**Hand-over after the customer visit: right-hand dexterous robotic hand**

The customer runs its own fleet of robot arms on mixed handling work, indoors and dry, with some dust and now and then an oily part. Two-jaw grippers fail on its tools, boxes and buckets, which were made for people. It wants a five-digit hand of human size that pinches, holds a key grip and hooks a handle. We expect to sell 600 a year.

**Size and mass**
- At most 240 mm from the mounting face to the longest fingertip, with the palm no wider than 95 mm.
- At most 700 g, because it comes off the arm's payload.
- A table stand for display and storage, with a foot within 170 mm.

**Work**
- Each fingertip presses with 10 N and the thumb with 15 N. The thumb also holds 10 N pushed sideways.
- It carries a 5 kg bucket by its handle, and keeps hold if the supply is cut.
- It survives 8 kg on one fingertip or on the thumb's tip.
- All digits close from fully open within 1 s, unloaded.

**Connections**
- Arm flange to ISO 9409-1-31.5-4-M5.
- 24 V DC ±10%, 2 A at most, with commands over RS485. The arm's controller cuts the supply in an emergency.

The customer's own technicians do the repairs and pay for them out of their budget. They want to change a failed drive at the bench without sending the hand back.

This is a premium product. Strength in a small space comes before price, but it should not need tooling that 600 a year cannot carry.

Our shop mills, turns, prints prototypes and assembles. Suppliers nearby do castings, sheet and wire work, plastic and rubber moulding, sintering, heat treatment, grinding, coatings and circuit boards.

# The design

## What the loads ask of a finger

I start with the longest finger: 32 mm from knuckle to middle joint, then 46 mm to the tip. The pad presses about 39 mm beyond the middle joint.

- **Pressing:** if the middle joint follows the knuckle at about 1.08 to 1, 10 N on a straight finger needs 10 × (71 + 1.08 × 39) = 1.13 N·m at the knuckle.
- **Bucket:** shared evenly, each finger takes 5 × 9.81 / 4 = 12.3 N.
- **Survival:** 8 kg is 78.5 N at the tip, eight times the working force. This load sizes the metal.

## How many drives, and where

| Choice | Alternative | Why it loses |
|---|---|---|
| One drive per finger, two in the thumb, other joints linked | A drive for each of the 12 joints | Six more units at 32 g add 190 g and break the 700 g limit |
| Linear servos with self-locking screws and rigid links | Tendons | A cord on a 10 mm arm carries over 100 N, stretches, needs retensioning, and needs a separate lock to hold without power |
| 16 mm stroke in the fingers | The same 100 N screw with 10 mm | Over 84° the mean arm falls to 10 / 1.47 = 6.8 mm, which gives 0.68 N·m and 6 N at a straight tip |
| Thumb's bending servo inside the thumb | In the palm | Its push would have to cross an axis that swings 75° |

The last choice has a price: a lead now has to flex across the thumb's joints.

## Finger drive and coupling

Each servo lies along the palm, rocks on a spherical bearing at its tail, and pushes an 11.4 mm crank on the first segment. 84° uses 15.2 mm of stroke. A crossed link, 30.7 mm between centres, folds the outer segment.

| Axis | Needed | Given at stall |
|---|---|---|
| Knuckle, straight | 1.13 N·m | 100 N × 9.2 mm = 0.92 N·m, or 8.1 N at the tip |
| Knuckle, bent 36° | 1.02 N·m | 100 N × 11.4 mm = 1.14 N·m, or 11 N |
| Thumb swing, worst end | 10 N × 85 mm = 0.85 N·m | 150 N × 5.9 mm = 0.88 N·m |
| Thumb bend, straight | 15 N × 154 mm = 2.31 N·m | 150 N × 17.2 mm = 2.58 N·m before friction |

A longer crank would cure the straight finger but needs more than the 16 mm stroke. Most grips are made with bent fingers, but the shortfall stands. Its cure is a servo of the same stroke and speed with 1.13 N·m / 9.2 mm = 123 N plus friction, if one fits between its neighbours. It costs mass and draws at least 2 A × 1.23 = 2.5 A at a start or stall, so the fingers must then start before the thumb and squeeze one at a time; or would the customer accept 8 N on a straight finger and 10 N on a closed one, both less friction?

The main joints turn on 3 mm steel pins in PTFE-lined bushes, two per joint. In a full grip the rod's 100 N and about 75 N from the link add up at the knuckle: 175 / (2 × 3 × 4) = 7 MPa. Link and rod eyes run greased on hardened pins. A torsion spring in each digit's last joint takes up play toward the side that a grip loads.

## Keeping an 8 kg load off the servos

Just past open, each finger meets a shoulder on its knuckle base, and the thumb has stops too. A backward load on an open digit then goes into metal. A finger bent 36° has no such stop: 78.5 N × 102 mm / 11.4 mm = 700 N goes through a rod rated for 100 N, and just off the stop it is 78.5 N × 113 mm / 9.2 mm = 964 N. I have no overload clutch yet, and the servo's force sensor alone is not enough: each of the six drives needs a clutch that slips above its stall force and below what its screw bears. That load, and the room for it, have to be worked out.

## Thumb

A folded servo across the heel turns the swing bracket through a 7.95 mm lever. The second folded servo sits in an aluminium box, so a grasped object presses on the box and not on the case, where it would falsify the force sensor. Two long links make the base joint follow the middle one, and a short link folds the tip.

## Palm and wrist

An 8 mm frame carries everything. The finger servos push on one thrust wall, with their tail bearings in its pockets under a single keeper. Angled pockets at the top set the fingers' fan.

The arm's M5 screws would be out of reach under a closed wrist. So a flange is bolted to the arm first, and the neck slides over it and takes four radial screws.

## Pieces and processes at 600 a year

| Pieces | Material | Process and what it asks |
|---|---|---|
| Frame, knuckle bases, finger segments, thumb structure | Aluminium 7075-T6 | Milled; pivots reamed in one set-up or in a jig, internal corners rounded for the cutter |
| Flange, neck | Aluminium 6061-T6 | Turned, then drilled; neck also milled |
| Tail keeper, tail seat | Aluminium 6061-T6 | Milled |
| Links | Stainless 304 | Laser-cut flat, 1.21 and 2.28 mm thick; eyes reamed |
| Rod eyes | Stainless 303 | Turned, milled flat |
| Thumb pins, anchor pin | Stainless 420 | Turned, hardened, ground |
| Palm and back shells | PC-ABS | Injection moulded; 1.6 mm walls, drafted bosses |
| Stand | ABS | Injection moulded; drafted cup and ribs |
| Pads, tips, sleeve, boot | NBR rubber | Pressed over cores; must strip off; resists oil |
| Springs | Spring steel | Coiled |
| Board; its heat pads | FR4; silicone | Four-layer board; die-cut sheet |

The shells, pads and tips have double curves that would be slow to mill 600 times a year. Their tools are a fixed cost that I have not priced.

Bought parts are the six servos with their rods and bearings, bushes, dowels, shoulder screws, shims, inserts, screws and a four-pin GX12 socket.

## Power and leads

Six servos starting together would draw 12 A at 8 V, or 96 W from a 48 W inlet. The controller therefore starts them 10 ms apart, which peaks at 2 + 5 × 0.5 = 4.5 A, and squeezes two at a time. After that the screws hold without current.

The supply runs up the open back. Finger leads pass through the frame's window to the board behind the palm. The thumb's lead has high-flex cores in a braid, held by a rubber elbow at the servo and a tie on the frame.

## Assembly and repair

1. Build the fingers and the thumb on the bench.
2. Fit board, thumb base and fingers to the frame, from the little finger to the index, each with its servo. Then fit the keeper.
3. Hang the thumb, then fit its tail seat, the neck, socket and flange.
4. Close the palm shell, then the back shell.

To change a finger servo, take off the back shell (three screws), the palm shell (four) and the keeper (two, and the tie that holds the supply wires to it). Then unplug the lead, ease the servo's tail bearing out of its retaining compound so that a dead servo cannot lock the finger, and draw the crank screw with that finger half bent and its neighbours closed. The thumb's servos are harder: the thumb comes off, the swing servo's rod pin is pressed out, and the bending servo lies under the sleeve, inside its box.

## Check against the brief

| Target | Verdict |
|---|---|
| Length 240 mm, palm 95 mm | Met: 214 mm and 84 mm |
| Mass 700 g | To be weighed: the pieces and leads bring the hand to about 615 g, and the stand, which stays off the arm, weighs 102 g. That leaves 700 − 615 = 85 g for the six clutches and any stronger finger servos |
| Stand foot 170 mm | Met: 150 mm |
| Pinch, key grip | Only posed in the model; the grip on the customer's tools is to be tested |
| Fingertip 10 N | Missed when straight (8.1 N on the longest finger); 11 N at 36° and 10 N fully closed, both before friction |
| Thumb 15 N | Missed by estimate, to be tested: 2.58 N·m / 154 mm = 16.8 N at the pad before friction, and less nearer the end; friction may bring it to an estimated 14 to 15 N. The rod's lever at the middle joint must grow by 1.1 × 15 / 14, or 18%, so that a tenth is left for the guess. That costs about 5° of the 34° bend because the stroke is used up. It also moves the rod's pin 2.1 mm outward, where only about 0.3 mm of the cheek is left beside its hole, so the cheeks and the servo's box have to be redrawn round it |
| Thumb sideways 10 N | Met for a push on the pad, with little to spare: 0.88 N·m / 85 mm = 10.4 N at the worst end of the swing. At the thumb's very end, 96 mm out, it is 9.2 N; for 10 N there the 7.95 mm lever must grow by 9%, which costs some swing |
| 5 kg handle | Met at rest if the four fingers share it evenly: at worst 12.3 N × 57 mm / 9.2 mm = 76 N per rod, against 100 N. That is thin for a load that can fall on a foot, so the controller must bend the fingers at least 36° and only then report that the arm may lift: 12.3 N × 47 mm / 11.4 mm = 51 N. The factor of 1.96 that is left must cover uneven sharing and the arm's braking, whose limit has to be worked out |
| Hold without power | Met at rest: the bucket's 51 N is on self-locking screws that hold 100 N; creep under the arm's vibration is to be tested |
| 8 kg on a tip | Missed for a bent digit, whose servo is overloaded; open digits to be tested |
| Close in 1 s | Met: fingers 15.2 / 18 = 0.84 s, thumb 9.6 / 13 = 0.74 s; about 0.9 s in all with staggered starts |
| Arm flange, RS485 | Met: four 5.5 mm holes for M5 screws on a 31.5 mm circle, 19.98 mm pilot, 5 mm pin hole; lines A and B in the wrist socket |
| 24 V ±10%, 2 A | To be tested: 36 W from 21.6 V leaves the converter 17% for losses, or less if stronger finger servos take more current to run. The controller's 5 A limit on the 8 V rail must drop to the peak of a staggered start, 4.5 A with the present servos, as 40 W leaves only 7% |
| Dust and oil | To be tested: the rubber resists oil, but the joints have no seals, and some oils crack PC-ABS, so the customer must name its own |
| Drive changed at the bench | To be tested with a dead finger servo; the thumb's two servos are long jobs, to be tried as well; if they take too long, ask the customer about stocking a spare thumb |
| Price, and tooling at 600 a year | Not costed: 12 moulds, and the spare servos that the technicians pay for, must be quoted before release |

Other weak spots:
- The force sensor can make a bent digit give way to a slow overload, but not to a blow or without power.
- The thumb's long links have an estimated margin of only 1.2 to 1.35 under 8 kg, so they must be cut from harder-rolled 304.
- The thumb's lead flexes at an estimated 4.2 mm radius, which is tight for a braid 2.5 mm across. It needs a flex test on the first hand.
- 8 kg on a straight finger puts 78.5 N × 166 mm = 13 N·m on the frame's 8 mm foot, or about 1.6 kN on each of its two M4 screws. Their threads, with 2 mm of frame on either side, have to be worked out.

The model that follows doesn't have the clutches, the longer lever for the thumb's bend or stronger finger servos yet. The clutches and the lever hold up its release, and so do the servos unless the customer accepts less.

design.py (build123d, millimetres) builds the pieces and their assembly, and ends with product, the parts list, where each made piece names the folder of its shop programs. Its other words: bodies: what moves as one, the first standing still; joins: how the copies of a body hold; joints: a tree, each at 0 in the pose drawn; loops: pins that close a linkage; springs: their two ends; order: each copy with the way it comes from, and how far; show: about six seconds of the product at work; yearly: how many are made in a year; spec: the ratings, loads, sizes and flows of such a product; drives: what moves each axis; tools: tool points with their payload; harnesses: wires and cables with their ends, holds and runs, cut to length; tolerances: datums, sizes and fits that matter, by piece. Part 1 of 3:

FILE: design.py
"""Five-digit dexterous right hand on its display stand: six linear servos drive twelve joints through rigid links."""

import cmath
import functools
import math
from bisect import bisect
from itertools import accumulate

from build123d import *


# The hand's frame: origin in the wrist's mounting face, z to the fingertips, x to the thumb, the palm faces -y.
# Pivots of the flat linkages are complex numbers: y + z j in a finger, along + across j in the thumb.
# Outlines are corners (x, y, radius), or the circles (x, y, radius) that a taut band runs round.
# Skins are rows (along, from and to across, from and to high, fullness above and below, height of the widest line).

# ---- Pins, bushes and screws
PIN, SMALL_PIN, KEY_PIN = 3, 2.5, 2  # hardened dowels to ISO 8734, m6
PRESS, SLIP, PLAY = 0.02, 0.02, 0.03  # on the diameter; the eyes of links and rods run on their pins in PFPE grease with PTFE
PIN_SEAT, SMALL_SEAT = PIN - PRESS, SMALL_PIN - PRESS
BUSH_D, BUSH_L, BUSH_PRESS = 4.5, 4, 0.03  # wrapped bush to ISO 3547, which comes to size in its H7 seat
LEAD_IN = 0.3
PIN_SHANK, PIN_HEAD, PIN_HEAD_T, PIN_THREAD = 2.99, 4.4, 0.8, 4.6
PIN_KEY, PIN_SOCKET = 1.53, 1.4  # the socket in its head, for a 1.5 key to ISO 2936: across flats, depth
PIN_PILOT, PIN_PILOT_DEPTH = 1.55, 1.7  # drilled before the broach, with room for its chips
PIN_HOLE = PIN_SHANK + PLAY  # in the thumb, reamed through both halves once they are screwed together
PITCH = {2: 0.4, 2.5: 0.45, 3: 0.5, 4: 0.7, 5: 0.8}
CLEAR, WIDE_CLEAR = {2: 2.2, 2.5: 2.7, 4: 4.5, 5: 5.5}, 2.4
SINK = {2: 4.5, 2.5: 5.6}  # ISO 10642 heads
LINK_T, THIN_LINK_T, SLOT = 2.28, 1.21, 2.5
TONGUE, FORK = 8.5, 8.7

# ---- Stand
FOOT_D, FOOT_H, FOOT_WALL = 150, 6, 3
CUP_D, CUP_BORE, CUP_H = 71, 63.5, 42
SEAT_H, SOCKET_H = 10, 25  # the ring that the wrist stands on, and the socket that keeps it upright
GUIDE_RIBS, GUIDE_T, GUIDE_TOP = 8, 1.6, 37  # they lead the wrist from the cup's wall into the socket
PLUG_NOTCH = 18  # at the back of the cup

# ---- Wrist
NECK_D, BAND_D, NECK_BORE = 50, 49, 44
LIP_H, BAND_H, DECK_Z, NECK_H, SPIGOT_H, SPIGOT_D, SPIGOT_BORE = 1.5, 9, 38.5, 42, 3, 44.4, 40.4
FLANGE_PCD, FLANGE_PILOT, PILOT_H, FLANGE_PIN = 31.5, 19.98, 2.5, 5  # the tool's side of ISO 9409-1-31.5-4-M5
FLANGE_BORE = 16
FLANGE_SPIGOT = NECK_BORE - 0.08
BAND_SCREW_Z, BAND_THREAD, BAND_SCREW_ANGLES = 5.2, 8.8, [22.5 + 90 * k for k in range(4)]
SOCKET_Z, PANEL_IN, PANEL_OUT = 24, 22.1, 23.6  # spot faces for the GX12 socket, well above the band and its screws
SOCKET_HOLE, SOCKET_FACE, SOCKET_BACK_FACE, SOCKET_CUPS, SOCKET_PCD = 12.2, 20, 16, 10, 5.4
WIRE_HOLE, WIRE_HOLE_D = (2, 11.5), 14.5  # passes the supply plug
NECK_SCREWS, NECK_THREAD = [(-14, -0.5), (14, -0.5)], 8.1

# ---- Palm
PARTING, SHELL_WALL = -4.5, 1.6
PALM = [
    (38, -24.6, 24.6, -25.4, 25.4, (2.15, 1.87), PARTING),
    (42, -25.2, 25.2, -25.4, 25.4, (2.15, 1.87), PARTING),
    (46, -29, 27, -25.2, 25.2, (2.6, 2.3), PARTING),
    (50, -33.5, 30, -25, 25, (3.4, 2.9), PARTING),
    (55, -38, 33.5, -24.8, 24.5, (4.3, 3.4), PARTING),
    (60, -40.2, 36, -24.8, 24, (4.4, 3.5), PARTING),
    (68, -41.8, 38, -24.8, 23, (4.5, 3.5), PARTING),
    (76, -42.4, 38.7, -24.4, 22, (4.6, 3.6), PARTING),
    (84, -42.7, 39, -20.6, 21, (4.9, 4.2, 3.2), PARTING),
    (92, -42.8, 39.1, -14.6, 20.2, (5.4, 5, 2.3), PARTING),  # a rounder corner on the thumb's side lets the bent thumb by
    (99, -42.9, 39.1, -12.4, 19.7, (5.9, 5, 2.5), PARTING),
    (104.5, -42.9, 39.1, -12.1, 19.3, (6.3, 5, 4.8), PARTING),
    (112, -43, 39, -12, 19, (6.7, 5, 5.6), PARTING),
    (128, -42.7, 38.5, -11.8, 18.5, (7.5, 5, 5.6), PARTING),
    (140, -42.5, 37.5, -11.8, 17.2, (7.5, 5, 5.6), PARTING),
]
PAD_SIDE, PAD_FRONT, PAD_EDGE = 0.9, 1.3, -5.5  # the rubber's thickness, and the y at which it ends
PAD_OUTLINE = [(-50, 54.5, 0), (7.3, 54.5, 1), (7.3, 97.3, 26), (50, 97.3, 0), (50, 128.4, 0), (0, 129.3, 400), (-50, 125, 0)]
PALM_TOP = [(50, 128.5, 0), (0, 129.4, 400), (-50, 125.1, 0)]
BACK_TOP = [(50, 129, 0), (30, 137.5, 15), (0, 138.1, 300), (-27, 136, 15), (-50, 125, 0)]
BACK_SHOULDER = [(-10, 30, 0), (30, 30, 0), (30, 150, 0), (14, 150, 0), (-10, 119.5, 0)]  # y, z
RECESS = [(-3, 13.6, 52.6, 91.6, 21), (-16.7, 12.6, 52.3, 98, 26), (-20.5, 9.2, 52.2, 100, 28), (-28, 6.8, 52, 104, 30)]  # y, left, bottom, top, radius
PALM_BOSSES = [(-21.3, 122.2), (16.1, 123.4), (-9.5, 49.3), (8.5, 49.3)]  # x, z
BACK_BOSSES = [(-20.9, 116), (15.7, 116.5)]  # on the crossbar; a third stands on the thrust wall

# ---- Palm frame
FRAME_FRONT, FRAME_BACK, FRAME_FLOOR, BAY_FLOOR, FOOT_FLOOR = PARTING, 3.5, -2.5, 1.2, -3.7
TAIL_BED = 0.9  # the servos' cases rock toward it as the fingers close, and stay 0.4 clear so that their force sensors read true
FRAME_OUTLINE = [
    (-21, NECK_H, 1), (21, NECK_H, 1), (21, 45.6, 2.5), (29.3, 53.5, 10), (33, 61, 10), (36, 74, 20), (36.2, 112, 20), (35.6, 127, 2),
    (17.4, 127.5, 1.3), (17.4, 132.5, 1.2), (14.7, 132.5, 1.2), (14.7, 127.5, 1.3),
    (-1.8, 127.5, 1.3), (-1.8, 132.3, 1.2), (-4.5, 132.3, 1.2), (-4.5, 127.3, 1.3),
    (-20.8, 126.5, 1.3), (-21, 131.3, 1.2), (-23.6, 131.1, 1.2), (-23.3, 126.2, 1.3),
    (-40.2, 124.6, 2), (-40.2, 76, 20), (-37.6, 60, 10), (-32.5, 53.5, 10), (-21, 45.4, 2.5),
]
FRAME_WINDOW = [  # it reaches down past the outlets of the fingers' servos
    (-32.3, 74.5, 2.5), (-27.2, 74.5, 1), (-27.2, 61.4, 2.5), (11, 62.8, 2.5), (11, 71.1, 1), (20.8, 71.1, 1),
    (20.8, 62.8, 2.4), (25.7, 62.8, 2.4), (25.7, 71.1, 1), (29.9, 71.1, 2.5), (31.7, 112.5, 1.3), (-36.8, 112.5, 4.8),
]
WALL_TOP, WALL_END, RING_POCKET = 12.5, 7.7, 6.7  # the thrust wall: its height, and how far its end and each pocket reach from a servo's axis
LAND_W, LAND_BACK = 5.6, (3.6, 4.8, 3.6)  # its three buttresses, and how far behind the bearings their screws stand
WALL_THREAD = 5.2
RIB_TOP, RIB_L = 7, 24  # from the wall along the rail, over the thumb base's pocket
KEEPER_T, KEEPER_GAP, KEEPER_TONGUE = 1.55, 0.05, 10
PEG_X, PEG_TOP = 15.2, 87  # the thumb's lead is tied to it
WEB_OUTLINE = [(12.4, 76.2, 1), (34, 76.2, 0), (34, 93.4, 0), (24, 91.4, 8), (19.5, PEG_TOP, 2.5), (12.4, PEG_TOP, 1)]  # closes the thumb's recess
WEB_T, BED_HALF = 1.3, 6.2
BAY = [(4.6, -30, 0), (4.6, -19, 3), (6.2, -15.5, 3), (6.2, 0, 0)]  # half the bed of a servo's nose, from its knuckle
BOARD_T = 1.2
BOARD_OUTLINE = [(-39.8, 95, 1), (10.6, 95, 1), (10.6, 105, 1), (36.2, 105, 1), (36.2, 118, 1), (-2.6, 118, 0), (-22, 117.4, 0), (-39.8, 115.6, 1)]  # x, z
BOARD_SCREWS = [(-37, 113), (33.4, 115.3), (-2.6, 115.3)]
BOARD_SEAT = [(-45, 94, 0), (45, 94, 0), (45, 118.2, 0), (-2.6, 118.2, 0), (-22, 117.6, 0), (-45, 115.3, 0)]
BOARD_RELIEF, BOARD_LAND = 0.4, 2.2  # the board touches metal only on a land of this radius round each screw, where it has no copper
BOARD_PAD, BOARD_PAD_T = (28.5, 5.5, 1.5), 0.5  # two insulating pads in that relief, squeezed by a fifth, lead its heat into the crossbar
BOARD_PADS = [(-19.8, 114.15, 3.5), (15.4, 115.05, 0)]  # x, z, angle
INLET = (-2.3, 101.5)  # the middle of the supply socket, which stands between two servos on the board's back
SERVO_SOCKETS = [(27.4, 104.5), (4.8, 94.5), (-9.2, 94.5), (-20.2, 94.5), (-31.2, 94.5), (16.4, 104.5)]  # their mouths

# ---- Linear servos: z runs from the tail bearing toward the rod
INLINE_STROKE, FOLDED_STROKE = 16, 10
ROD_D, ROD_OUT, ROD_GUIDE, ROD_THREAD = 5, 0.5, 7, 3
INLINE_RESERVE, FOLDED_RESERVE = 0.4, 0.24  # of the stroke, left in the open digit so that its shoulder meets first; the eye's shim takes up to 0.125 of it
SERVO_W, SERVO_FLANK = 10.8, 5.4
INLINE_H, INLINE_BACK, INLINE_FRONT, NOSE_W, NOSE_H, NOSE_L, NOSE_CAP = 13.2, 5.7, 67.7, 8.4, 10.8, 23.5, 4.3
FOLDED_H, FOLDED_BACK, FOLDED_FRONT = 24.8, 8.5, 40.5
INLINE_OUTLET, FOLDED_OUTLET, OUTLET_D = (0, -8.6, 8.2), (0, -16.5, 7.7), 4
SENSOR_Z, STUD_END = 3.5, -5
RING_D, RING_W, BALL_D = 12, 3, 8  # GE 4 spherical plain bearing
EYE_L, EYE_D, EYE_T, EYE_STUD, EYE_NECK, EYE_RELIEF = 4.3, 4.6, 2.35, 2.8, 2.3, 0.9
SHIM_D, SHIM_T = 4.5, 0.6  # the crank's corner passes over it as the finger closes
SEAT_W, SEAT_WALL, SEAT_FLANGE, SEAT_END = 15, 2.75, 3.7, -6.8
SEAT_KEY = 1.2  # how deep its legs stand in the frame
SEAT_SCREWS = [(-5.3, -4.8), (5.3, -4.8)]

# ---- Fingers: origin in the knuckle, y to the back of the hand
KNUCKLE_PITCH, MIDDLE_X = 19.3, 6.4
FINGERS = {  # place in the row, knuckle height, fan, outer segment, bend as drawn
    "index": (1, 136.8, 2, "medium", 48),
    "middle": (0, 137, 0, "long", 73),
    "ring": (-1, 136.5, -3, "medium", 74),
    "little": (-2, 135, -6, "short", 51),
}
OUTER_LENGTH = {"long": 46, "medium": 43, "short": 37}
KNUCKLE_RANGE, FIRST_L = 84, 32
OUTER_SET, TIP_BEND, TIP_L = 9, 22, 12  # the outer segment's angle when open; the angle and length of its rubber tip
CRANK, CRANK_R = cmath.rect(11.4, math.radians(-36)), 2.6  # 15.2 mm of stroke close the finger
CRANK_FACE, CRANK_STEP = 3.2, -2.7  # across the finger: the flat under the crank screw's head, and the step that its shoulder seats on
CRANK_SHOULDER, CRANK_THREAD, EYE_SLOT_END = 6, 3, -3.2
LINK_ROOT = cmath.rect(6.3, math.radians(205))
LINK_END = cmath.rect(6, math.radians(-60 - OUTER_SET))  # on the outer segment
HUB_R, LUG_R, LINK_EYE_R = 3.2, 2.4, 2.65
LINK_WAIST = 2.4  # it passes the spring's coil in the closed finger
BASE_FOOT_W, BASE_FOOT_END, BASE_FOOT_TOP, BASE_FRONT = 11, -18.2, -8.4, -8
BASE_SCREWS, BASE_KEY = [(-2.9, -12.9), (2.9, -12.9)], (0, -16.2)  # the screws take the finger's moment, a dowel the rod's thrust
BASE_HEAD_D, BASE_HEAD_DEPTH = 4.9, 2.6
BASE_SLOT_FLOOR = [(-10, -6.6), (5, -4.4)]
FIRST_SKIN = [(-10.5, 7, 13.6), (4, 7.7, 9.9), (18, 7.6, 8.7), (38, 7.1, 7.7)]  # along, half width, back
FIRST_SIDE = [(0, 0, 4.5), (CRANK.real, CRANK.imag, CRANK_R), (7, 24, 3.5), (5, 30.6, 3), (0, FIRST_L, 4.5)]
FIRST_BORES = [(0j, PIN_SEAT, 15.3), (FIRST_L * 1j, PIN_SEAT, 14.5)]  # place, size, width there
FIRST_PALM, CROWN_FOOT, CHANNEL_FLOOR, CRANK_FLOOR, WEB_END = -4.5, 2, 6, 2.7, 24.8
SHOULDER = CRANK_FLOOR - 0.1  # on the knuckle base: a degree past open it takes the load off the servo
ROOT_SEAT = [(-9, 5.5, 0), (1.2, 5.5, 3), (1.2, 26.5, 3), (-9, 26.5, 0)]
ROOT_SEAT_W = 13
ROOT_PAD = [(4, -7.7, 7.7, -6.2, 9, 4, 1.6), (14, -7.7, 7.7, -7.1, 9, 4, 1.6), (28, -7.4, 7.4, -6.4, 9, 4, 1.6)]
OUTER_RELIEF = [(-8, -8, 0), (12, -8, 0), (12, 1.6, 0), (4.9, 2, 2), (2, 4.7, 4.8), (-8, 6.2, 0)]
OUTER_SLOT_FLOOR = [(9, 1.1), (-6, 4.7)]
SPRING_PIN = -1.8 + 24.6j  # in the first segment, under its pad
NAIL = [(2.9, -13), (-3.8, 1)]  # the flat on the back of the rubber tip: y, and z from its end
OUTER_PALM, TANG_W, TANG_T, TANG_L = -3.2, 4.4, 4, 8.5

# ---- Thumb swing
SWING_AXIS, SWING_OUT, SWING_RANGE = 20.5 - 17j, 15, 75
EAR_R, EAR_T, EAR_BOTTOM = 4, 3, 53.7
LEVER = cmath.rect(7.95, math.radians(137))  # on the bracket
LEVER_Z, LEVER_SLOT_FLOOR = 64, 4.4
THUMB_BASE_LEFT, THUMB_BASE_RIGHT, THUMB_BASE_T = -8, 11.7, 3.7
THUMB_BASE_SUNK, THUMB_BASE_WELL = 1.1, 6.4  # depth and size of the wells for its screws, whose tips end level with the servos' bed
LEAD_GROOVE = (0.4, 5.1, 1.7, 62.8)  # in the plate's back, for the index servo's lead: from and to x, depth, lower end
BACK_STOP, BACK_STOP_TOP, BACK_STOP_PAST = 8.3 + 3.6j, 59.7, 0.5  # the block that the bracket meets half a degree past open
BEND_OUT, BEND_Z, THUMB_RISE = 11.3, 60.3, 40

# ---- Thumb: origin in the base joint, x to the middle joint, y to the gripping side, z to the palm's front
BEND_RANGE = 34
MIDDLE_JOINT, END_JOINT = 56 + 0j, 78.6 - 3.8j
LONG_LINK = (3.4 + 9j, 52.5 - 5.8j)  # from the bracket to the middle segment
SHORT_LINK = (50 + 5.8j, 73.2 - 9.3j)  # from the first segment to the tip
BEND_TAIL, BEND_AIM = 5.5 - 7.3j, -5.1  # the servo's bearing and direction
CHEEK_OUT, CHEEK_IN, FRAME_IN, LINK_IN, WAIST = 8.7, 7.25, 7.15, 5.8, 6.5  # from the middle plane
FRAME_SCREW, FRAME_DOWEL, CHEEK_SCREW = 11.7 + 0.7j, 50.2 + 0.2j, 66.6 - 11.2j
SLEEVE = [
    (-4.8, -4.2, 14, -9.6, 9.6, 5.5, 0), (-3.7, -7, 14.2, -9.9, 9.9, 5.5, 0), (-0.8, -11.7, 14.4, -10.2, 10.2, 5.5, 0),
    (4, -15.2, 14.6, -10.3, 10.3, 5.5, 0), (11, -16.8, 14.8, -10.3, 10.3, 5.5, 0), (18, -17.8, 14.9, -10.3, 10.3, 5.5, 0),
    (27, -19, 14.2, -10.3, 10.3, 5.5, 0), (37, -20.2, 12.6, -10.3, 10.3, 5.5, 0), (47, -21, 10.3, -10.3, 10.3, 5.5, 0),
    (56, -20.6, 7.4, -10.1, 10.1, 5, 0), (61, -19.6, 5, -9.6, 9.6, 4.5, 0), (66, -17.8, 3, -9, 9, 4, 0),
]
SLEEVE_OUTLINE = [
    (-8, -25, 0), (66, -25, 0), (64.7, -17.2, 0), (56, -18, 14), (46.6, -14, 2.5), (45.4, -5.5, 12), (53.2, 4.3, 8), (55.8, 6, 0), (57, 18, 0),
    (10.6, 18, 0), (7.8, 8.6, 5), (2.6, 4.8, 5), (-2.6, 2.8, 3), (-4.2, -3, 0), (-8, -3, 0),
]
CREASE = [(46.3, 5.4, 10.3), (38.8, -2.7, 10.8)]  # the axis of the fold in each flank, which runs out toward the root
SLEEVE_ROOM = [(-12, 12, 0), (-3, -6, 9), (2.6, -14.1, 9), (46, -19.5, 40), (58, -18.4, 0), (58, 4.6, 0), (47, 9.45, 20), (27, 13.35, 80)]
EDGE_BREAK, WAIST_BREAK = 2.2, 1.5  # chamfers under the rubber
HAUNCH_START, ROOF_START, ROOF_END, LUG_FACE = 9.6, 14.6, 42, 47.2  # the frame's roof and, beyond the servo's case, its lugs bear a grasped object
ROOF_UNDER = [(ROOF_START, 11.85, 0), (ROOF_END, 9.55, 0)]  # 0.3 over the case where it rocks highest
HAUNCH_UNDER = [(HAUNCH_START, 10.5, 0), (LUG_FACE, 6.6, 1.25)]  # beside the case and over the long links
BOOT_R, BOOT_BEND, BOOT_SPOUT = 3, 70, 1  # a rubber elbow on the servo's outlet turns its lead away from the bracket
BOOT_BORE, BOOT_WALL = 2.2, 0.8  # it grips the end of the lead's braid, 2.5 across
THUMB_FRAME_OUTLINE = [
    (-3.2, -22, 0), (45, -22, 0), (45, -5.4, 12), (52, 4.4, 0), (50.5, 5.8, 0), (50.5, 15, 0),
    (HAUNCH_START, 15, 0), (HAUNCH_START, 7.6, 3.3), (3, 3.8, 5), (-3.2, 2.6, 3),
]
THUMB_SHOULDER = [(44, -14.6, 0), (46.85, -12.6, 0.5), (46.37, -9.4, 0.5), (44, -7.5, 0)]  # 0.1 behind the straight thumb's cheek
BAND = [
    (60.5, -16, 5.4, -8.9, 8.9, 4, 0), (63.5, -16.7, 5.7, -9.1, 9.1, 4, 0), (69.5, -17.1, 4.2, -8.9, 8.9, 4, 0),
    (73, -16.7, 3.1, -8.5, 8.5, 4, 0), (78, -15, 1.7, -7.8, 7.8, 4, 0),
]
BAND_REAR = [(65, 8, 0), (61.2, 3, 3), (62.9, -4.5, 10), (61.8, -10.5, 8), (65, -15.8, 6), (70, -19, 0)]
BAND_FRONT = [(78, -19, 0), (75.7, -14, 3), (76.6, -9.8, 5), (73.6, -3.6, 5), (77, 5.5, 0)]
WAIST_OUTLINE = [(55, -15.4, 0), (71, -15.4, 12), (86, -11.8, 0), (86, -1.8, 0), (63, 4.1, 8), (55, 4.1, 0)]
CHEEK_OUTLINE = [
    (47.1, -13.6, 2.2), (56, -17.4, 14), (64, -15.4, 4), (71, -15.4, 12), (77.3, -13.9, 0.6), (79, -8.6, 3), (82.6, -6.2, 3.4), (82.6, 0.3, 4),
    (77, 0.4, 3), (63, 4.1, 8), (53.6, 4.1, 4), (45.9, -5.6, 11),
]
TIP_COVER = [
    (77, -14.4, 1.3, -7.3, 7.3, 3.2, 0), (83.5, -13.5, 0.6, -7.3, 7.3, 3, 0), (90.5, -11.9, 1.5, -6.9, 6.9, 2.7, 0),
    (97, -11, 1, -6.2, 6.2, 2.5, 0), (101.5, -10.4, -0.5, -5.2, 5.2, 2.4, 0), (103.6, -9.9, -2.2, -3.9, 3.9, 2.3, 0),
    (104.6, -9.1, -4.4, -2.3, 2.3, 2.2, 0), (104.9, -8, -6.2, -0.9, 0.9, 2.1, 0),
]
TIP_COVER_REAR = [(77.5, 4, 0), (79.2, 0.9, 0), (83.1, 0.7, 3.6), (83.1, -6.5, 3.8), (79.4, -8.9, 2.6), (77.1, -16, 0)]
THUMB_TANG = [(77, -9.2, 0), (96, -7.8, 2.2), (96, -2.6, 2.2), (77, -1.6, 0)]
TIP_SLOT_FLOOR = [(77.5, -13), (85.5, 2.6)]
THUMB_SPRING_PIN = 72.8 - 1.1j  # under the middle pad
BEND_PIN_DEPTH, BEND_PLUG = 4.1, 3.3  # from the middle plane: the floor of the rod pin's hole, and the end of its set screw's thread
LEDGE_R, LINK_SLOT, LINK_SLOT_D, LINK_SLOT_AT = 2.3, 1.55, 15, 4.4j  # a ledge in each cheek guides a long link's eye
ANCHOR_L, ANCHOR_COLLAR, ANCHOR_COLLAR_T, ANCHOR_RECESS = 14, 3.5, 1.2, 3.8
CHEEK_POCKETS = [  # depth from the middle plane: for the lugs and long links, the rod eye and short link, the tip's tongue
    (CHEEK_IN, [
        (40, -20, 0), (48.4, -20, 0), (48.4, -9.8, 2), (50.2, -8.2, 1.7), (50.2, -3.5, LEDGE_R), (59.8, -3.5, 3), (59.8, 8, 0), (40, 8, 0),
    ]),
    (SLOT / 2, [(40, -20, 0), (55, -20, 0), (55, -11, 1.7), (60, -6.2, 2), (66, -7.8, 2), (70, -9.8, 1.5), (70, -20, 0), (90, -20, 0), (90, 8, 0), (40, 8, 0)]),
    (FORK / 2, [(70, -20, 0), (90, -20, 0), (90, 8, 0), (75, 8, 0), (75, -1.8, 3), (70, -7.5, 2.5)]),
]

# ---- Torsion springs in the digits' last joints keep every pin on the side that a grip loads
COIL_R, SPRING_LEGS = 2.7, (7.4, 3.4)
FINGER_SPRING, THUMB_SPRING = (0.4, 4, 60), (0.6, 2, 25)  # wire, whole turns, degrees that it is wound up in the open digit


# ---- Linkage geometry
def turn(degrees):
    return cmath.rect(1, math.radians(degrees))


def heading(p):
    return math.degrees(cmath.phase(p))


def xy(p):
    return p.real, p.imag


def follow(hub, pin, anchor, moved):
    """The angle through which a lever (hub to pin) turns when the far end of its link goes from anchor to moved."""
    arm, link, span = abs(pin - hub), abs(pin - anchor), abs(moved - hub)
    spread = math.degrees(math.acos((arm**2 + span**2 - link**2) / (2 * arm * span)))
    return heading((moved - hub) * turn(math.copysign(spread, heading((pin - hub) / (anchor - hub)))) / (pin - hub))


INLINE_SHORTEST = INLINE_FRONT + ROD_OUT + INLINE_RESERVE + EYE_L  # from the tail bearing to the rod's pin
FOLDED_SHORTEST = FOLDED_FRONT + ROD_OUT + FOLDED_RESERVE + EYE_L
TAIL_Y = FRAME_BACK + RING_D / 2
TAIL = complex(TAIL_Y, CRANK.imag - math.sqrt(INLINE_SHORTEST**2 - (TAIL_Y - CRANK.real) ** 2))
LINK_OPEN = FIRST_L * 1j + LINK_END * turn(OUTER_SET)
LINK_L = abs(LINK_OPEN - LINK_ROOT)
SWING_PIN = SWING_AXIS + LEVER * turn(-SWING_OUT)
SWING_TAIL_Y = FRAME_FRONT - RING_D / 2
SWING_TAIL = complex(SWING_PIN.real - math.sqrt(FOLDED_SHORTEST**2 - (SWING_PIN.imag - SWING_TAIL_Y) ** 2), SWING_TAIL_Y)
BEND_PIN = BEND_TAIL + FOLDED_SHORTEST * turn(BEND_AIM)
EAR_TOP = EAR_BOTTOM + 2 * CHEEK_OUT
EAR_MIDDLE = EAR_BOTTOM + CHEEK_OUT
BARREL = (EAR_BOTTOM + EAR_T + 0.1, EAR_TOP - EAR_T - 0.1)
LEVER_BOTTOM = BACK_STOP_TOP + 0.3
THUMB_BASE_SCREWS = [(SWING_AXIS.real + x, EAR_TOP - EAR_T - 3.3) for x in (-4, 7.5)]  # close under the ear that a grip pulls on


def middle_bend(bend):
    return follow(FIRST_L * 1j, LINK_OPEN, LINK_ROOT, LINK_ROOT * turn(-bend))


def knuckle(finger):
    place, height, fan = FINGERS[finger][:3]
    return Pos(MIDDLE_X + place * KNUCKLE_PITCH, 0, height) * Rot(0, fan, 0)


def on_palm(finger, x, z):
    """The hand's x and z of a point that is given from a knuckle."""
    p = (knuckle(finger) * Pos(x, 0, z)).position
    return p.X, p.Z


SWING_SEAT = Plane((*xy(SWING_TAIL), LEVER_Z), x_dir=(0, 0, 1), z_dir=(1, 0, 0)).location
SWING_SEAT_SCREWS = [(SWING_TAIL.real + z, LEVER_Z + x) for x, z in SEAT_SCREWS]
KNUCKLE_SCREWS = [on_palm(f, x, z) for f in FINGERS for x, z in BASE_SCREWS]
KNUCKLE_KEYS = [on_palm(f, *BASE_KEY) for f in FINGERS]


def by_tail(finger, x, z, r=0):
    """A corner of an outline on the palm that is given from a finger's tail bearing."""
    return (*on_palm(finger, x, TAIL.imag + z), r)


NEIGHBOURS = list(zip(FINGERS, list(FINGERS)[1:]))
LANDS = [xy(sum(complex(*by_tail(f, 0, -back)[:2]) for f in pair) / 2) for pair, back in zip(NEIGHBOURS, LAND_BACK)]
KEEPER_SCREWS, KEEPER_Y = LANDS[::2], FRAME_BACK + RING_D + KEEPER_GAP
KEEPER_MIDDLE = LANDS[1][0], LANDS[1][1] + LAND_BACK[1]
BACK_SEATS = [(FRAME_BACK, spot) for spot in BACK_BOSSES] + [(WALL_TOP, LANDS[1])]


def leg_on_pin(pin, wire):
    """The angle at which a spring's first leg leaves its coil, to lie across a dowel at pin."""
    return heading(pin) + math.degrees(math.acos((COIL_R + (SMALL_PIN + wire) / 2) / abs(pin)))


def leg_on_floor(a, b, wire):
    """The angle at which its second leg leaves, to touch the slot's floor from a to b with its tip."""
    normal, tip = -1j * (b - a) / abs(b - a), complex(COIL_R, SPRING_LEGS[1])
    return heading(normal) + math.degrees(math.acos(((a / normal).real - wire / 2) / abs(tip))) - heading(tip)


FINGER_LEG = leg_on_pin(SPRING_PIN - FIRST_L * 1j, FINGER_SPRING[0])
FINGER_WRAP = leg_on_floor(*(complex(*p) for p in OUTER_SLOT_FLOOR), FINGER_SPRING[0]) + OUTER_SET - FINGER_LEG
THUMB_LEG = leg_on_pin(THUMB_SPRING_PIN - END_JOINT, THUMB_SPRING[0])
THUMB_WRAP = (leg_on_floor(*(complex(*p) - END_JOINT for p in TIP_SLOT_FLOOR), THUMB_SPRING[0]) - THUMB_LEG) % 360


# ---- Outlines and skins
UP = (Align.CENTER, Align.CENTER, Align.MIN)
DOWN = (Align.CENTER, Align.CENTER, Align.MAX)
UPRIGHT = Plane((0, 0, 0), x_dir=(0, 0, 1), z_dir=(0, 1, 0))  # rows run along z, across is x, high is y


def front(y):
    """The plane at y that is drawn in x and z, and looks to the palm's front."""
    return Plane.XZ.offset(-y)


def closed(bends):
    """A face from bends, each a point or the three points of an arc, with straight lines between them."""
    edges = []
    for bend, following in zip(bends, bends[1:] + bends[:1]):
        if len(bend) == 3:
            edges.append(Edge.make_three_point_arc(*map(xy, bend)))
        if abs(following[0] - bend[-1]) > 1e-6:
            edges.append(Edge.make_line(xy(bend[-1]), xy(following[0])))
    return Face(Wire(edges))


def outline(corners):
    """A polygon with a radius at each corner."""
    points, bends = [complex(x, y) for x, y, _ in corners], []
    for before, p, after, (_, _, r) in zip(points[-1:] + points, points, points[1:] + points[:1], corners):
        u, v = (before - p) / abs(before - p), (after - p) / abs(after - p)
        half = abs(cmath.phase(v / u)) / 2
        bends.append([p + u * r / math.tan(half), p + (u + v) / abs(u + v) * (r / math.sin(half) - r), p + v * r / math.tan(half)] if r else [p])
    return closed(bends)


def taut(circles):
    """The face inside a band that runs anticlockwise round circles; one of negative radius presses it in."""
    normals, bends = [], []
    for (x0, y0, r0), (x1, y1, r1) in zip(circles, circles[1:] + circles[:1]):
        way = complex(x1 - x0, y1 - y0)
        normals.append(cmath.phase(way) - math.acos((r0 - r1) / abs(way)))
    for (x, y, r), start, end in zip(circles, normals[-1:] + normals, normals):
        sweep = (end - start) % math.tau - math.tau * (r < 0)
        bends.append([complex(x, y) + cmath.rect(r, start + sweep * f) for f in ((0, 0.5, 1) if r else (0,))])
    return closed(bends)


def prism(face, plane, amount, both=False):
    with BuildPart() as solid:
        with BuildSketch(plane):
            add(face)
        extrude(amount=amount, both=both)
    return solid.part


def section(x, y0, y1, z0, z1, n, mid, slope, side):
    """The outline across X at x: y0 to y1 wide at height mid, z0 to z1 high. Both halves lean in by slope.

    n is the fullness above, below, and below toward y1: 2 an ellipse, 6 nearly square.
    """
    y, half, edges = (y0 + y1) / 2, (y1 - y0) / 2, []
    for high, corners in ((z1 - mid, (n[0], n[0])), (z0 - mid, (n[-1], n[1]))):
        lean = min(slope * abs(high), 0.6 * half)
        turns = [(k * math.pi / 400, 2 / corners[k > 200]) for k in range(401)]
        rise = [abs(math.sin(t)) ** power if 0 < k < 400 else 0 for k, (t, power) in enumerate(turns)]
        fine = [Vector(x, y + (half - lean * r) * math.copysign(abs(math.cos(t)) ** power, math.cos(t)), mid + high * r) for (t, power), r in zip(turns, rise)]
        run = [0, *accumulate((b - a).length for a, b in zip(fine, fine[1:]))]
        spots = [(bisect(run, s := run[-1] * k / 12) - 1, s) for k in range(1, 12)]
        points = [fine[0], *(fine[i] + (fine[i + 1] - fine[i]) * ((s - run[i]) / (run[i + 1] - run[i])) for i, s in spots), fine[-1]]
        ways = [Vector(0, -lean, way * high).normalized() * (run[-1] / 12) for way in (1, -1)]
        edges.append(Edge.make_spline(points, ways, parameters=list(range(13)), scale=False))
    return Wire([edges[side < 0], Edge.make_line((x, y0, mid), (x, y1, mid))] if side else edges)


def even(rows, count):
    """Rows at even steps, on curves that pass through the given ones and never overshoot them."""
    flat = [(*r[:5], *((*r[5], r[5][-1])[:3] if isinstance(r[5], tuple) else [r[5]] * 3), r[6]) for r in rows]
    steps = [math.hypot(b[0] - a[0], max(abs(v - u) for u, v in zip(a[1:5], b[1:5]))) for a, b in zip(flat, flat[1:])]
    rates = [[(v - u) / h for u, v in zip(a, b)] for a, b, h in zip(flat, flat[1:], steps)]
    slopes = [rates[0], *([2 * p * q / (p + q) if p * q > 0 else 0 for p, q in zip(a, b)] for a, b in zip(rates, rates[1:])), rates[-1]]
    out = []
    for i in range(count):
        s, k = i * sum(steps) / (count - 1), 0
        while k < len(steps) - 1 and s > steps[k]:
            s, k = s - steps[k], k + 1
        t, h = s / steps[k], steps[k]
        ends = zip(flat[k], flat[k + 1], slopes[k], slopes[k + 1])
        r = [(1 + 2 * t) * (1 - t) ** 2 * a + t * (1 - t) ** 2 * h * p + t * t * (3 - 2 * t) * b + t * t * (t - 1) * h * q for a, b, p, q in ends]
        out.append((*r[:5], tuple(r[5:8]), r[8]))
    return out


def skin(rows, wall=0.0, side=0, draft=0.0, at=Plane.XY, count=20):
    """A smooth solid through rows. With wall: the room inside. side: 1 or -1 gives what lies above or below the widest line; a room reaches 1 past it."""
    rows = even(rows, count)
    near = [(rows[max(k - 1, 0)], rows[min(k + 1, count - 1)]) for k in range(count)]
    steep = [[math.hypot(1, (b[i] - a[i]) / (b[0] - a[0])) for i in range(1, 5)] for a, b in near]
    rows = [(r[0], *(v + way * wall * s for v, way, s in zip(r[1:5], (1, -1, 1, -1), slopes)), r[5], r[6] - side * bool(wall)) for r, slopes in zip(rows, steep)]
    return Solid.make_loft([at * section(*r, math.tan(math.radians(draft)) * max(s[:2]), side) for r, s in zip(rows, steep)])


def crowned(rows, foot):
    """A finger's skin along z: flat flanks up to y = foot, and a full round back. Rows: along, half width, back."""
    wires = []
    for z, half, back in rows:
        crown = (UPRIGHT * section(z, -half, half, -12, back, (2.8, 2.8), foot, 0, 1)).edges().sort_by(SortBy.LENGTH)[-1]
        corners = [(-half, foot, z), (-half, -12, z), (half, -12, z), (half, foot, z)]
        wires.append(Wire([crown, *(Edge.make_line(a, b) for a, b in zip(corners, corners[1:]))]))
    return Solid.make_loft(wires)


def tapped(size, depth):
    """A blind thread from z = 0 down, with the tap drill's run-out and point."""
    core, floor = (size - PITCH[size]) / 2, -depth - 2 * PITCH[size]
    with BuildPart() as hole:
        with BuildSketch(Plane.XZ):
            Polygon((0, 0), (0, floor - 0.6 * core), (core, floor), (core, -depth), (size / 2, -depth), (size / 2, 0), align=None)
        revolve(axis=Axis.Z)
    return hole.part


def bore(d, length):
    """A through bore that is centred on z = 0, with a lead-in at each mouth."""
    r, land, mouth = d / 2, length / 2 - LEAD_IN, length / 2 + LEAD_IN
    with BuildPart() as hole:
        with BuildSketch(Plane.XZ):
            Polygon((0, -mouth), (r + 2 * LEAD_IN, -mouth), (r, -land), (r, land), (r + 2 * LEAD_IN, mouth), (0, mouth), align=None)
        revolve(axis=Axis.Z)
    return hole.part


def lead_in(d):
    """The chamfer of a bore that is entered from below z = 0."""
    return Solid.make_cone(d / 2 + LEAD_IN, d / 2 - LEAD_IN, 2 * LEAD_IN)


def pivot(p):
    """The place of a finger's pivot, with its z across the finger."""
    return Pos(0, *xy(p)) * Rot(0, 90, 0)


def drilling(y, spots, way):
    """Places at (x, z) spots on the plane y, with their z along +y (way 1) or -y (way -1)."""
    return [Pos(x, y, z) * Rot(-90 * way, 0, 0) for x, z in spots]


BAND_SCREWS = [Rot(0, 0, a) * Pos(BAND_D / 2 - 0.2, 0, BAND_SCREW_Z) * Rot(0, 90, 0) for a in BAND_SCREW_ANGLES]


# ---- Stand and wrist
def guide_rib(toe):
    with BuildPart() as rib:
        with BuildSketch(Plane.XZ):
            wall = CUP_BORE / 2 + 0.3
            Polygon((toe, FOOT_H - 1), (wall, FOOT_H - 1), (wall, GUIDE_TOP), (toe, SOCKET_H - 0.3), align=None)
        extrude(amount=GUIDE_T, both=True)
        with BuildSketch(Plane.YZ):
            Trapezoid(GUIDE_T + 0.5, GUIDE_TOP, 89.4, align=(Align.CENTER, Align.MIN))
        extrude(amount=CUP_D, mode=Mode.INTERSECT)
    return rib.part


def make_stand():  # the cup's walls lean half a degree for the mould
    floor, ring, mouth, step = FOOT_H - FOOT_WALL, BAND_D / 2 + 0.15, NECK_D / 2 + 0.15, SEAT_H + BAND_H - 0.3
    with BuildPart() as stand:
        with BuildSketch(Plane.XZ):
            add(outline([
                (0, floor, 0), (FOOT_D / 2 - FOOT_WALL - 0.1, floor, 1), (FOOT_D / 2 - FOOT_WALL, 0, 0), (FOOT_D / 2, 0, 0), (FOOT_D / 2 - 0.2, FOOT_H, 2),
                (CUP_D / 2 + 0.35, FOOT_H, 1), (CUP_D / 2, CUP_H, 1), (CUP_BORE / 2, CUP_H, 1), (CUP_BORE / 2 - 0.35, FOOT_H, 1),
                (mouth + 2.2, FOOT_H, 1), (mouth + 1.9, SOCKET_H, 0.8), (mouth + 0.1, SOCKET_H, 0.8), (mouth, step, 0), (ring + 0.1, step - 0.7, 0),
                (ring, SEAT_H, 0), (ring - 1.6, SEAT_H, 0), (ring - 1.7, FOOT_H, 1), (0, FOOT_H, 0),
            ]))
        revolve(axis=Axis.Z)
        with BuildSketch(Plane.XZ):  # a rib under the wrist and the sprue's stub bear on the table
            Polygon((0, 0), (1.9, 0), (2, floor), (0, floor), align=None)
            Polygon((19, 0), (20.8, 0), (20.9, floor), (18.9, floor), align=None)
        revolve(axis=Axis.Z)
        for k in range(GUIDE_RIBS):
            with Locations(Rot(0, 0, (k + 0.5) * 360 / GUIDE_RIBS)):
                add(guide_rib(mouth + 0.5))
        with BuildSketch(front(CUP_D / 2 + 2)):
            sill = SEAT_H + SOCKET_Z - PLUG_NOTCH / 2
            add(outline([(-PLUG_NOTCH / 2, sill, 8), (PLUG_NOTCH / 2, sill, 8), (PLUG_NOTCH / 2 + 1, CUP_H + 1, 0), (-PLUG_NOTCH / 2 - 1, CUP_H + 1, 0)]))
        extrude(amount=9, mode=Mode.SUBTRACT)
    return stand.part


def make_wrist_flange():
    """It is bolted to the arm first, with four M5x14; the neck then slides over it and takes four radial screws."""
    with BuildPart() as flange:
        Cylinder(FLANGE_PILOT / 2, PILOT_H, align=DOWN)
        Cylinder(BAND_D / 2, LIP_H, align=UP)
        Cylinder(FLANGE_SPIGOT / 2, BAND_H, align=UP)
        Hole(FLANGE_BORE / 2)
        rims = flange.edges().filter_by(GeomType.CIRCLE).group_by(Axis.Z)
        chamfer([*rims[0], rims[1].sort_by(SortBy.RADIUS)[-1], *rims[-1]], 0.5)
        with PolarLocations(FLANGE_PCD / 2, 4, 45):
            Hole(CLEAR[5] / 2)
        with Locations((FLANGE_PCD / 2, 0)):
            Hole(FLANGE_PIN / 2)
        with Locations(*BAND_SCREWS):
            add(tapped(2.5, BAND_THREAD), mode=Mode.SUBTRACT)
    return flange.part


def make_wrist_neck():
    inner, top = NECK_BORE / 2, NECK_H + SPIGOT_H
    with BuildPart() as neck:
        with BuildSketch(Plane.XZ):
            Polygon(
                (0, DECK_Z), (inner, DECK_Z), (inner, LIP_H + 0.4), (inner + 0.4, LIP_H), (BAND_D / 2, LIP_H), (BAND_D / 2, BAND_H), (NECK_D / 2, BAND_H + 0.5),
                (NECK_D / 2, NECK_H), (SPIGOT_D / 2, NECK_H), (SPIGOT_D / 2, top - 0.5), (SPIGOT_D / 2 - 0.5, top),
                (SPIGOT_BORE / 2, top), (SPIGOT_BORE / 2, NECK_H), (0, NECK_H), align=None,
            )
        revolve(axis=Axis.Z)
        with Locations((0, (FRAME_FRONT + FRAME_BACK) / 2, NECK_H)):  # the frame stands in this slot
            Box(NECK_D, FRAME_BACK - FRAME_FRONT + 0.1, SPIGOT_H, align=UP, mode=Mode.SUBTRACT)
        with Locations(*NECK_SCREWS):
            Hole(CLEAR[4] / 2)
        with Locations(WIRE_HOLE):
            Hole(WIRE_HOLE_D / 2)
        with Locations(*drilling(PANEL_IN, [(0, SOCKET_Z)], 1)):
            Cylinder(SOCKET_BACK_FACE / 2, 3, align=DOWN, mode=Mode.SUBTRACT)
        with Locations(*drilling(PANEL_OUT, [(0, SOCKET_Z)], 1)):
            Cylinder(SOCKET_FACE / 2, 3, align=UP, mode=Mode.SUBTRACT)
            Cylinder(SOCKET_HOLE / 2, 6, mode=Mode.SUBTRACT)
        with Locations(*BAND_SCREWS):
            CounterSinkHole(CLEAR[2.5] / 2, SINK[2.5] / 2, 4, 90)
    return neck.part


# ---- Palm
def wall_line(z):
    """Corners across the four tails, z ahead of their bearings, from the index finger to the little one."""
    return [by_tail(f, x, z, 3) for pair in NEIGHBOURS for f, x in zip(pair, (-SERVO_W / 2, SERVO_W / 2))]


def land(n, z, wide=LAND_W):
    """Corners round the buttress n, which stands out behind the line z, toward the thumb."""
    (x, height), (right, left) = LANDS[n], NEIGHBOURS[n]
    x0, x1, end, r = x - wide / 2, x + wide / 2, height - wide / 2, wide / 2 - 0.1
    return [(x0, by_tail(left, 4.8, z)[1], 1.3), (x0, end, r), (x1, end, r), (x1, by_tail(right, -4.8, z)[1], 1.3)]


def thrust_wall():
    """Part of the frame: the fingers' servos push against it through their tail bearings, which lie in its pockets."""
    with BuildPart() as wall:
        with BuildSketch(front(WALL_TOP)):
            add(outline([
                by_tail("index", WALL_END, -SEAT_WALL, 2.4), by_tail("index", WALL_END, SEAT_WALL, 1), *wall_line(SEAT_WALL),
                by_tail("little", -WALL_END, SEAT_WALL, 1), by_tail("little", -WALL_END, -SEAT_WALL, 2.4),
                *((x, z, min(r, 2)) for n in (2, 1, 0) for x, z, r in land(n, -SEAT_WALL)),
            ]))
        extrude(amount=WALL_TOP - FRAME_BACK)
        for half, long, r, floor in ((RING_POCKET, RING_W / 2 + 0.025, 1.24, FRAME_BACK), (BALL_D / 2 + 0.1, 5, 0, TAIL_Y - BALL_D / 2 - 0.2)):
            with BuildSketch(front(WALL_TOP)):
                for finger in FINGERS:
                    add(outline([by_tail(finger, x, z, r) for x, z in [(-half, -long), (half, -long), (half, long), (-half, long)]]))
            extrude(amount=WALL_TOP - floor, mode=Mode.SUBTRACT)
        with Locations(*drilling(WALL_TOP, LANDS, 1)):
            add(tapped(2, WALL_THREAD), mode=Mode.SUBTRACT)
    return wall.part


def make_tail_keeper():
    """It keeps the four bearings in their pockets; the supply wires are tied to its tongue"""
    x, z = KEEPER_MIDDLE
    edge, neck = wall_line(SEAT_WALL), z + SEAT_WALL
    with BuildPart() as keeper:
        with BuildSketch(front(KEEPER_Y + KEEPER_T)):
            add(outline([
                by_tail("index", 2, -0.9, 1), by_tail("index", 2, SEAT_WALL, 1), *edge[:2],
                (x + 1.3, neck, 1.3), (x + 1.7, z + KEEPER_TONGUE, 1), (x - 1.7, z + KEEPER_TONGUE, 1), (x - 1.3, neck, 1.3),
                *edge[4:], by_tail("little", -2, SEAT_WALL, 1), by_tail("little", -2, -0.9, 1), *land(2, -0.9), *land(0, -0.9),
            ]))
        extrude(amount=KEEPER_T)
        with BuildSketch(front(KEEPER_Y)):
            with Locations(*[(across, height + 0.8) for across, height in KEEPER_SCREWS]):
                SlotCenterToCenter(1.6, 4, rotation=90)
        extrude(amount=KEEPER_Y - WALL_TOP)
        with Locations(*drilling(KEEPER_Y + KEEPER_T, KEEPER_SCREWS, 1)):
            Hole(WIDE_CLEAR / 2)
    return keeper.part


def board_relief():
    """The board's seat, less the three lands that reach out from its upper wall to the screws."""
    (xl, zl), (xr, zr), (xm, zm) = BOARD_SCREWS
    r, (_, top, _), bend, (x, z, _) = BOARD_LAND, *BOARD_OUTLINE[-3:]
    low = z + (bend[1] - z) * (xl + r - x) / (bend[0] - x)
    return outline([
        *BOARD_SEAT[:2], (45, zr - r, 0), (xr - r, zr - r, r), (xr - r, top, 1.7),
        (xm + r, top, 1.7), (xm + r, zm - r, r), (xm - r, zm - r, r), (xm - r, top, 1.7),
        bend, (xl + r, low, 1.7), (xl + r, zl - r, r), (-45, zl - r, 0),
    ])

def make_palm_frame():
    thick = FRAME_BACK - FRAME_FRONT
    with BuildPart() as frame:
        with BuildSketch(front(FRAME_BACK)):
            add(outline(FRAME_OUTLINE))
            add(outline(FRAME_WINDOW), mode=Mode.SUBTRACT)
        extrude(amount=thick)
        with BuildSketch(front(FRAME_BACK)):  # beds for the servos' noses and tails
            for finger in FINGERS:
                add(outline([(*on_palm(finger, side * x, z), r) for side in (1, -1) for x, z, r in BAY[::side]]))
        extrude(amount=FRAME_BACK - BAY_FLOOR, mode=Mode.SUBTRACT)
        with BuildSketch(front(FRAME_BACK)):
            add(outline([
                by_tail("index", BED_HALF, 22), by_tail("index", BED_HALF, SEAT_WALL, 1.3), *wall_line(SEAT_WALL),
                by_tail("little", -BED_HALF, SEAT_WALL, 1.3), by_tail("little", -BED_HALF, 24),
            ]))
        extrude(amount=FRAME_BACK - TAIL_BED, mode=Mode.SUBTRACT)
        add(thrust_wall())
        with BuildSketch(front(RIB_TOP)):
            add(outline([by_tail("index", x, z) for x, z in [(RING_POCKET, 0), (20, 0), (20, RIB_L), (RING_POCKET, RIB_L)]]))
            add(outline(FRAME_OUTLINE), mode=Mode.INTERSECT)
        extrude(amount=RIB_TOP - FRAME_BACK)
        with BuildSketch(front(FRAME_FLOOR)):  # seats of the board and the thumb base; room for the swing servo
            add(outline(BOARD_SEAT))
            left, right = SWING_AXIS.real + THUMB_BASE_LEFT - 0.05, SWING_AXIS.real + THUMB_BASE_RIGHT + 0.05
            add(outline([
                (-26.2, 58, 2.5), (left, 58, 1), (left, 52, 1.7), (40, 52, 0), (40, 65, 0), (right, 65, 0.5), (right, 72.8, 1.7), (-26.2, 72.8, 0),
            ]))
        extrude(amount=thick, mode=Mode.SUBTRACT)
        with BuildSketch(front(FRAME_FLOOR + BOARD_RELIEF)):
            add(board_relief())
        extrude(amount=BOARD_RELIEF, mode=Mode.SUBTRACT)
        with BuildSketch(front(FRAME_FRONT + SEAT_KEY + 0.1)):  # the legs of the swing servo's seat bear on the ends of these notches
            with Locations(*[(SWING_TAIL.real - SEAT_WALL + 4, LEVER_Z + side * 5.8) for side in (-1, 1)]):
                RectangleRounded(8, 6.8, 1.7)
        extrude(amount=thick, mode=Mode.SUBTRACT)
        with BuildSketch(front(FOOT_FLOOR)):  # pockets that set the fingers' fan
            for finger in FINGERS:
                half = BASE_FOOT_W / 2 + 0.05
                add(outline([(*on_palm(finger, x, z), 0) for x, z in [(-half, -22), (half, -22), (half, 0), (-half, 0)]]))
        extrude(amount=thick, mode=Mode.SUBTRACT)
        with BuildSketch(front(FRAME_FRONT + WEB_T)):
            add(outline(WEB_OUTLINE))
        extrude(amount=WEB_T)
        with BuildSketch(front(0.5)):
            with Locations((PEG_X, PEG_TOP - 1.2)):
                RectangleRounded(2.4, 2.4, 0.6)
        extrude(amount=0.5 - FRAME_FRONT)
        with Locations(*drilling(FRAME_BACK, SWING_SEAT_SCREWS + BOARD_SCREWS + BACK_BOSSES, 1)):
            Hole(2 / 2)
        with Locations(*drilling(FRAME_BACK, THUMB_BASE_SCREWS, 1)):
            Hole(2.5 / 2)
        with Locations(*drilling(FRAME_BACK, PALM_BOSSES, 1)):
            Hole(WIDE_CLEAR / 2)
        with Locations(*drilling(BAY_FLOOR, KNUCKLE_SCREWS, 1)):
            CounterBoreHole(CLEAR[2.5] / 2, BASE_HEAD_D / 2, BASE_HEAD_DEPTH)
        with Locations(*drilling(BAY_FLOOR, KNUCKLE_KEYS, 1)):
            Hole((KEY_PIN + SLIP) / 2)
        with Locations(*[Pos(x, y, NECK_H) * Rot(180, 0, 0) for x, y in NECK_SCREWS]):
            add(tapped(4, NECK_THREAD), mode=Mode.SUBTRACT)
    return frame.part


def between_ends(top, side, beyond=0.0, slope=0.012, top_beyond=None):
    """What lies between a shell's lower and upper edge, both drafted from the parting."""
    wires = []
    for depth in (-2, 32):
        shift = beyond - slope * depth
        rise = shift if top_beyond is None else top_beyond - 0.02 * depth
        corners = [(-50, NECK_H + 0.1 - shift, 0), (50, NECK_H + 0.1 - shift, 0), *((x, z + rise, r) for x, z, r in top)]
        wires.append(front(PARTING + side * depth) * outline(corners).outer_wire())
    return Solid.make_loft(wires, ruled=True)


def recess(wall=0.0):
    """The hollow that the thumb swings in."""
    wires = []
    for (y, left, bottom, top, r), back in zip(RECESS, (1, 0.3, 0.4, 0)):
        corners = [(left - wall, bottom - wall, 1 + wall), (60, bottom - wall, 0), (60, top + wall, 0), (left - wall, top + wall, r + wall)]
        wires.append(front(y + back * wall) * outline(corners).outer_wire())
    return Solid.make_loft(wires, ruled=True)


def wedge(spot, wide, high, y_from, y_to, angle=0):
    """A drafted block on the palm's plane, smaller at y_to."""
    with BuildPart() as block:
        for y, less in ((y_from, 0), (y_to, 0.11 * abs(y_to - y_from))):
            with BuildSketch(front(y)):
                with Locations(spot):
                    Rectangle(wide - less, high - less, rotation=angle)
        loft(ruled=True)
    return block.part


def pillar(y_from, d_from, y_to, d_to, spot):
    way = 1 if y_to > y_from else -1
    return Solid.make_cone(d_from / 2, d_to / 2, abs(y_to - y_from), Plane(drilling(y_from, [spot], way)[0]))


@functools.cache
def palm_skin(side, wall=0.0):
    return skin(PALM, wall, side, 1.5, UPRIGHT, 26)


@functools.cache
def palm_shell_outside():
    with BuildPart() as outside:
        add(palm_skin(-1))
        add(between_ends(PALM_TOP, -1), mode=Mode.INTERSECT)
        add(recess(), mode=Mode.SUBTRACT)
    return outside.part


@functools.cache
def palm_shell_room():
    with BuildPart() as room:
        add(palm_skin(-1, SHELL_WALL))
        add(between_ends(PALM_TOP, -1, 3, 0.06, -SHELL_WALL), mode=Mode.INTERSECT)
        add(recess(SHELL_WALL), mode=Mode.SUBTRACT)
        add(wedge((13.5, 65), 8, 23.6, PARTING + 1, -17))  # the swing rod and the thumb's lead pass here
        for finger in FINGERS:
            add(wedge(on_palm(finger, 0, -9), BASE_FOOT_W + 1.4, 7, PARTING + 1, BASE_FRONT - 0.6, -FINGERS[finger][2]))
        for spot, floor in zip(PALM_BOSSES, (-9.8, -9.8, -23, -23)):
            add(pillar(PARTING + 2, 5.6, -27, 6.2, spot), mode=Mode.SUBTRACT)
            add(pillar(PARTING + 1, 3.001, PARTING - 4.2, 3, spot))
            add(pillar(PARTING - 4.2, 2.7, floor, 2.4, spot))
        with Locations((-2, PARTING + 1, 86)):
            Box(90, 2, 100)
    return room.part


def make_palm_shell():
    with BuildPart() as shell:
        add(palm_shell_outside())
        add(palm_shell_room(), mode=Mode.SUBTRACT)
    return shell.part


@functools.cache
def back_shell_outside():
    with BuildPart() as outside:
        add(palm_skin(1))
        add(between_ends(BACK_TOP, 1), mode=Mode.INTERSECT)
        add(prism(outline(BACK_SHOULDER), Plane.YZ, 50, True), mode=Mode.INTERSECT)
        for y, spot in BACK_SEATS:
            add(pillar(y + SHELL_WALL, 4.3, 27, 4.8, spot), mode=Mode.SUBTRACT)
            add(pillar(y, WIDE_CLEAR, y + SHELL_WALL, 2.5, spot), mode=Mode.SUBTRACT)
    return outside.part


@functools.cache
def back_shell_room():
    with BuildPart() as room:
        add(palm_skin(1, SHELL_WALL))
        add(between_ends(BACK_TOP, 1, 3, 0.06), mode=Mode.INTERSECT)
        for y, spot in BACK_SEATS:
            add(pillar(y, 6.8, 27, 7.4, spot), mode=Mode.SUBTRACT)
    return room.part


def make_back_shell():
    with BuildPart() as shell:
        add(back_shell_outside())
        add(back_shell_room(), mode=Mode.SUBTRACT)
    return shell.part


@functools.cache
def palm_pad_outside():
    rows = [(z, x0 - PAD_SIDE, x1 + PAD_SIDE, y0 - PAD_FRONT, *rest) for z, x0, x1, y0, *rest in PALM]
    with BuildPart() as outside:
        add(skin(rows, 0, -1, 1.5, UPRIGHT, 26))
        add(prism(outline(PAD_OUTLINE), front(PAD_EDGE), 30), mode=Mode.INTERSECT)
    return outside.part


def make_palm_pad():
    with BuildPart() as pad:
        add(palm_pad_outside())
        add(palm_skin(-1), mode=Mode.SUBTRACT)
    return pad.part


def make_controller_board():
    with BuildPart() as board:
        with BuildSketch():
            add(outline(BOARD_OUTLINE))
            with Locations(*BOARD_SCREWS):
                Circle(CLEAR[2] / 2, mode=Mode.SUBTRACT)
        extrude(amount=BOARD_T)
    return board.part


def make_board_thermal_pad():
    with BuildPart() as pad:
        with BuildSketch():
            RectangleRounded(*BOARD_PAD)
        extrude(amount=BOARD_PAD_T)
    return pad.part


def make_tail_seat():
    """A saddle that holds the swing servo's tail bearing down on the frame, into which its legs are keyed"""
    sole = -RING_D / 2
    with BuildPart() as seat:
        with BuildSketch():
            add(outline([(-SEAT_W / 2, sole - SEAT_KEY, 0), (SEAT_W / 2, sole - SEAT_KEY, 0), (SEAT_W / 2, SEAT_W / 2, 7), (-SEAT_W / 2, SEAT_W / 2, 7)]))
        extrude(amount=SEAT_WALL, both=True)
        with BuildSketch(front(sole + SEAT_FLANGE)):
            add(outline([(-SEAT_W / 2, SEAT_END, 2), (SEAT_W / 2, SEAT_END, 2), (SEAT_W / 2, 0, 0), (-SEAT_W / 2, 0, 0)]))
            with Locations(*SEAT_SCREWS):
                Circle(CLEAR[2] / 2, mode=Mode.SUBTRACT)
        extrude(amount=SEAT_FLANGE)
        with BuildSketch():
            with Locations((0, -4)):
                SlotCenterToCenter(8, BALL_D + 0.2, rotation=90)
        extrude(amount=SEAT_WALL, both=True, mode=Mode.SUBTRACT)
        Box(6.2, 20, 20, mode=Mode.SUBTRACT, align=(Align.CENTER, Align.MAX, Align.MAX))
        with BuildSketch():
            with Locations((0, -4)):
                SlotCenterToCenter(8, RING_D, rotation=90)
        extrude(amount=RING_W / 2 + 0.025, both=True, mode=Mode.SUBTRACT)
    return seat.part


def make_rod_eye():
    """Its stud goes into the rod below z = 0; its shoulder is tightened on a shim, with locking compound"""
    neck, thread_end = EYE_NECK / 2, SHIM_T - EYE_RELIEF
    with BuildPart() as eye:
        with BuildSketch(Plane.XZ):
            add(outline([
                (0, -EYE_STUD, 0), (neck, -EYE_STUD, 0), (1.5, 1.5 - neck - EYE_STUD, 0), (1.5, thread_end, 0), (neck, thread_end, 0),
                (neck, SHIM_T, 0), (EYE_D / 2, SHIM_T, 0), (EYE_D / 2, EYE_L + EYE_D / 2, 0), (0, EYE_L + EYE_D / 2, 0),
            ]))
        revolve(axis=Axis.Z)
        with BuildSketch(Plane.YZ):
            with Locations((0, EYE_L)):
                Rectangle(6, 3, align=(Align.CENTER, Align.MIN))
                Circle(EYE_D / 2 - 0.05, mode=Mode.SUBTRACT)
                Circle((SMALL_PIN + PLAY) / 2)
        extrude(amount=3, both=True, mode=Mode.SUBTRACT)
        with Locations(*[(side * (EYE_T / 2 + 1), 0, SHIM_T / 2) for side in (-1, 1)]):
            Box(2, 6, 7, align=UP, mode=Mode.SUBTRACT)
    return eye.part
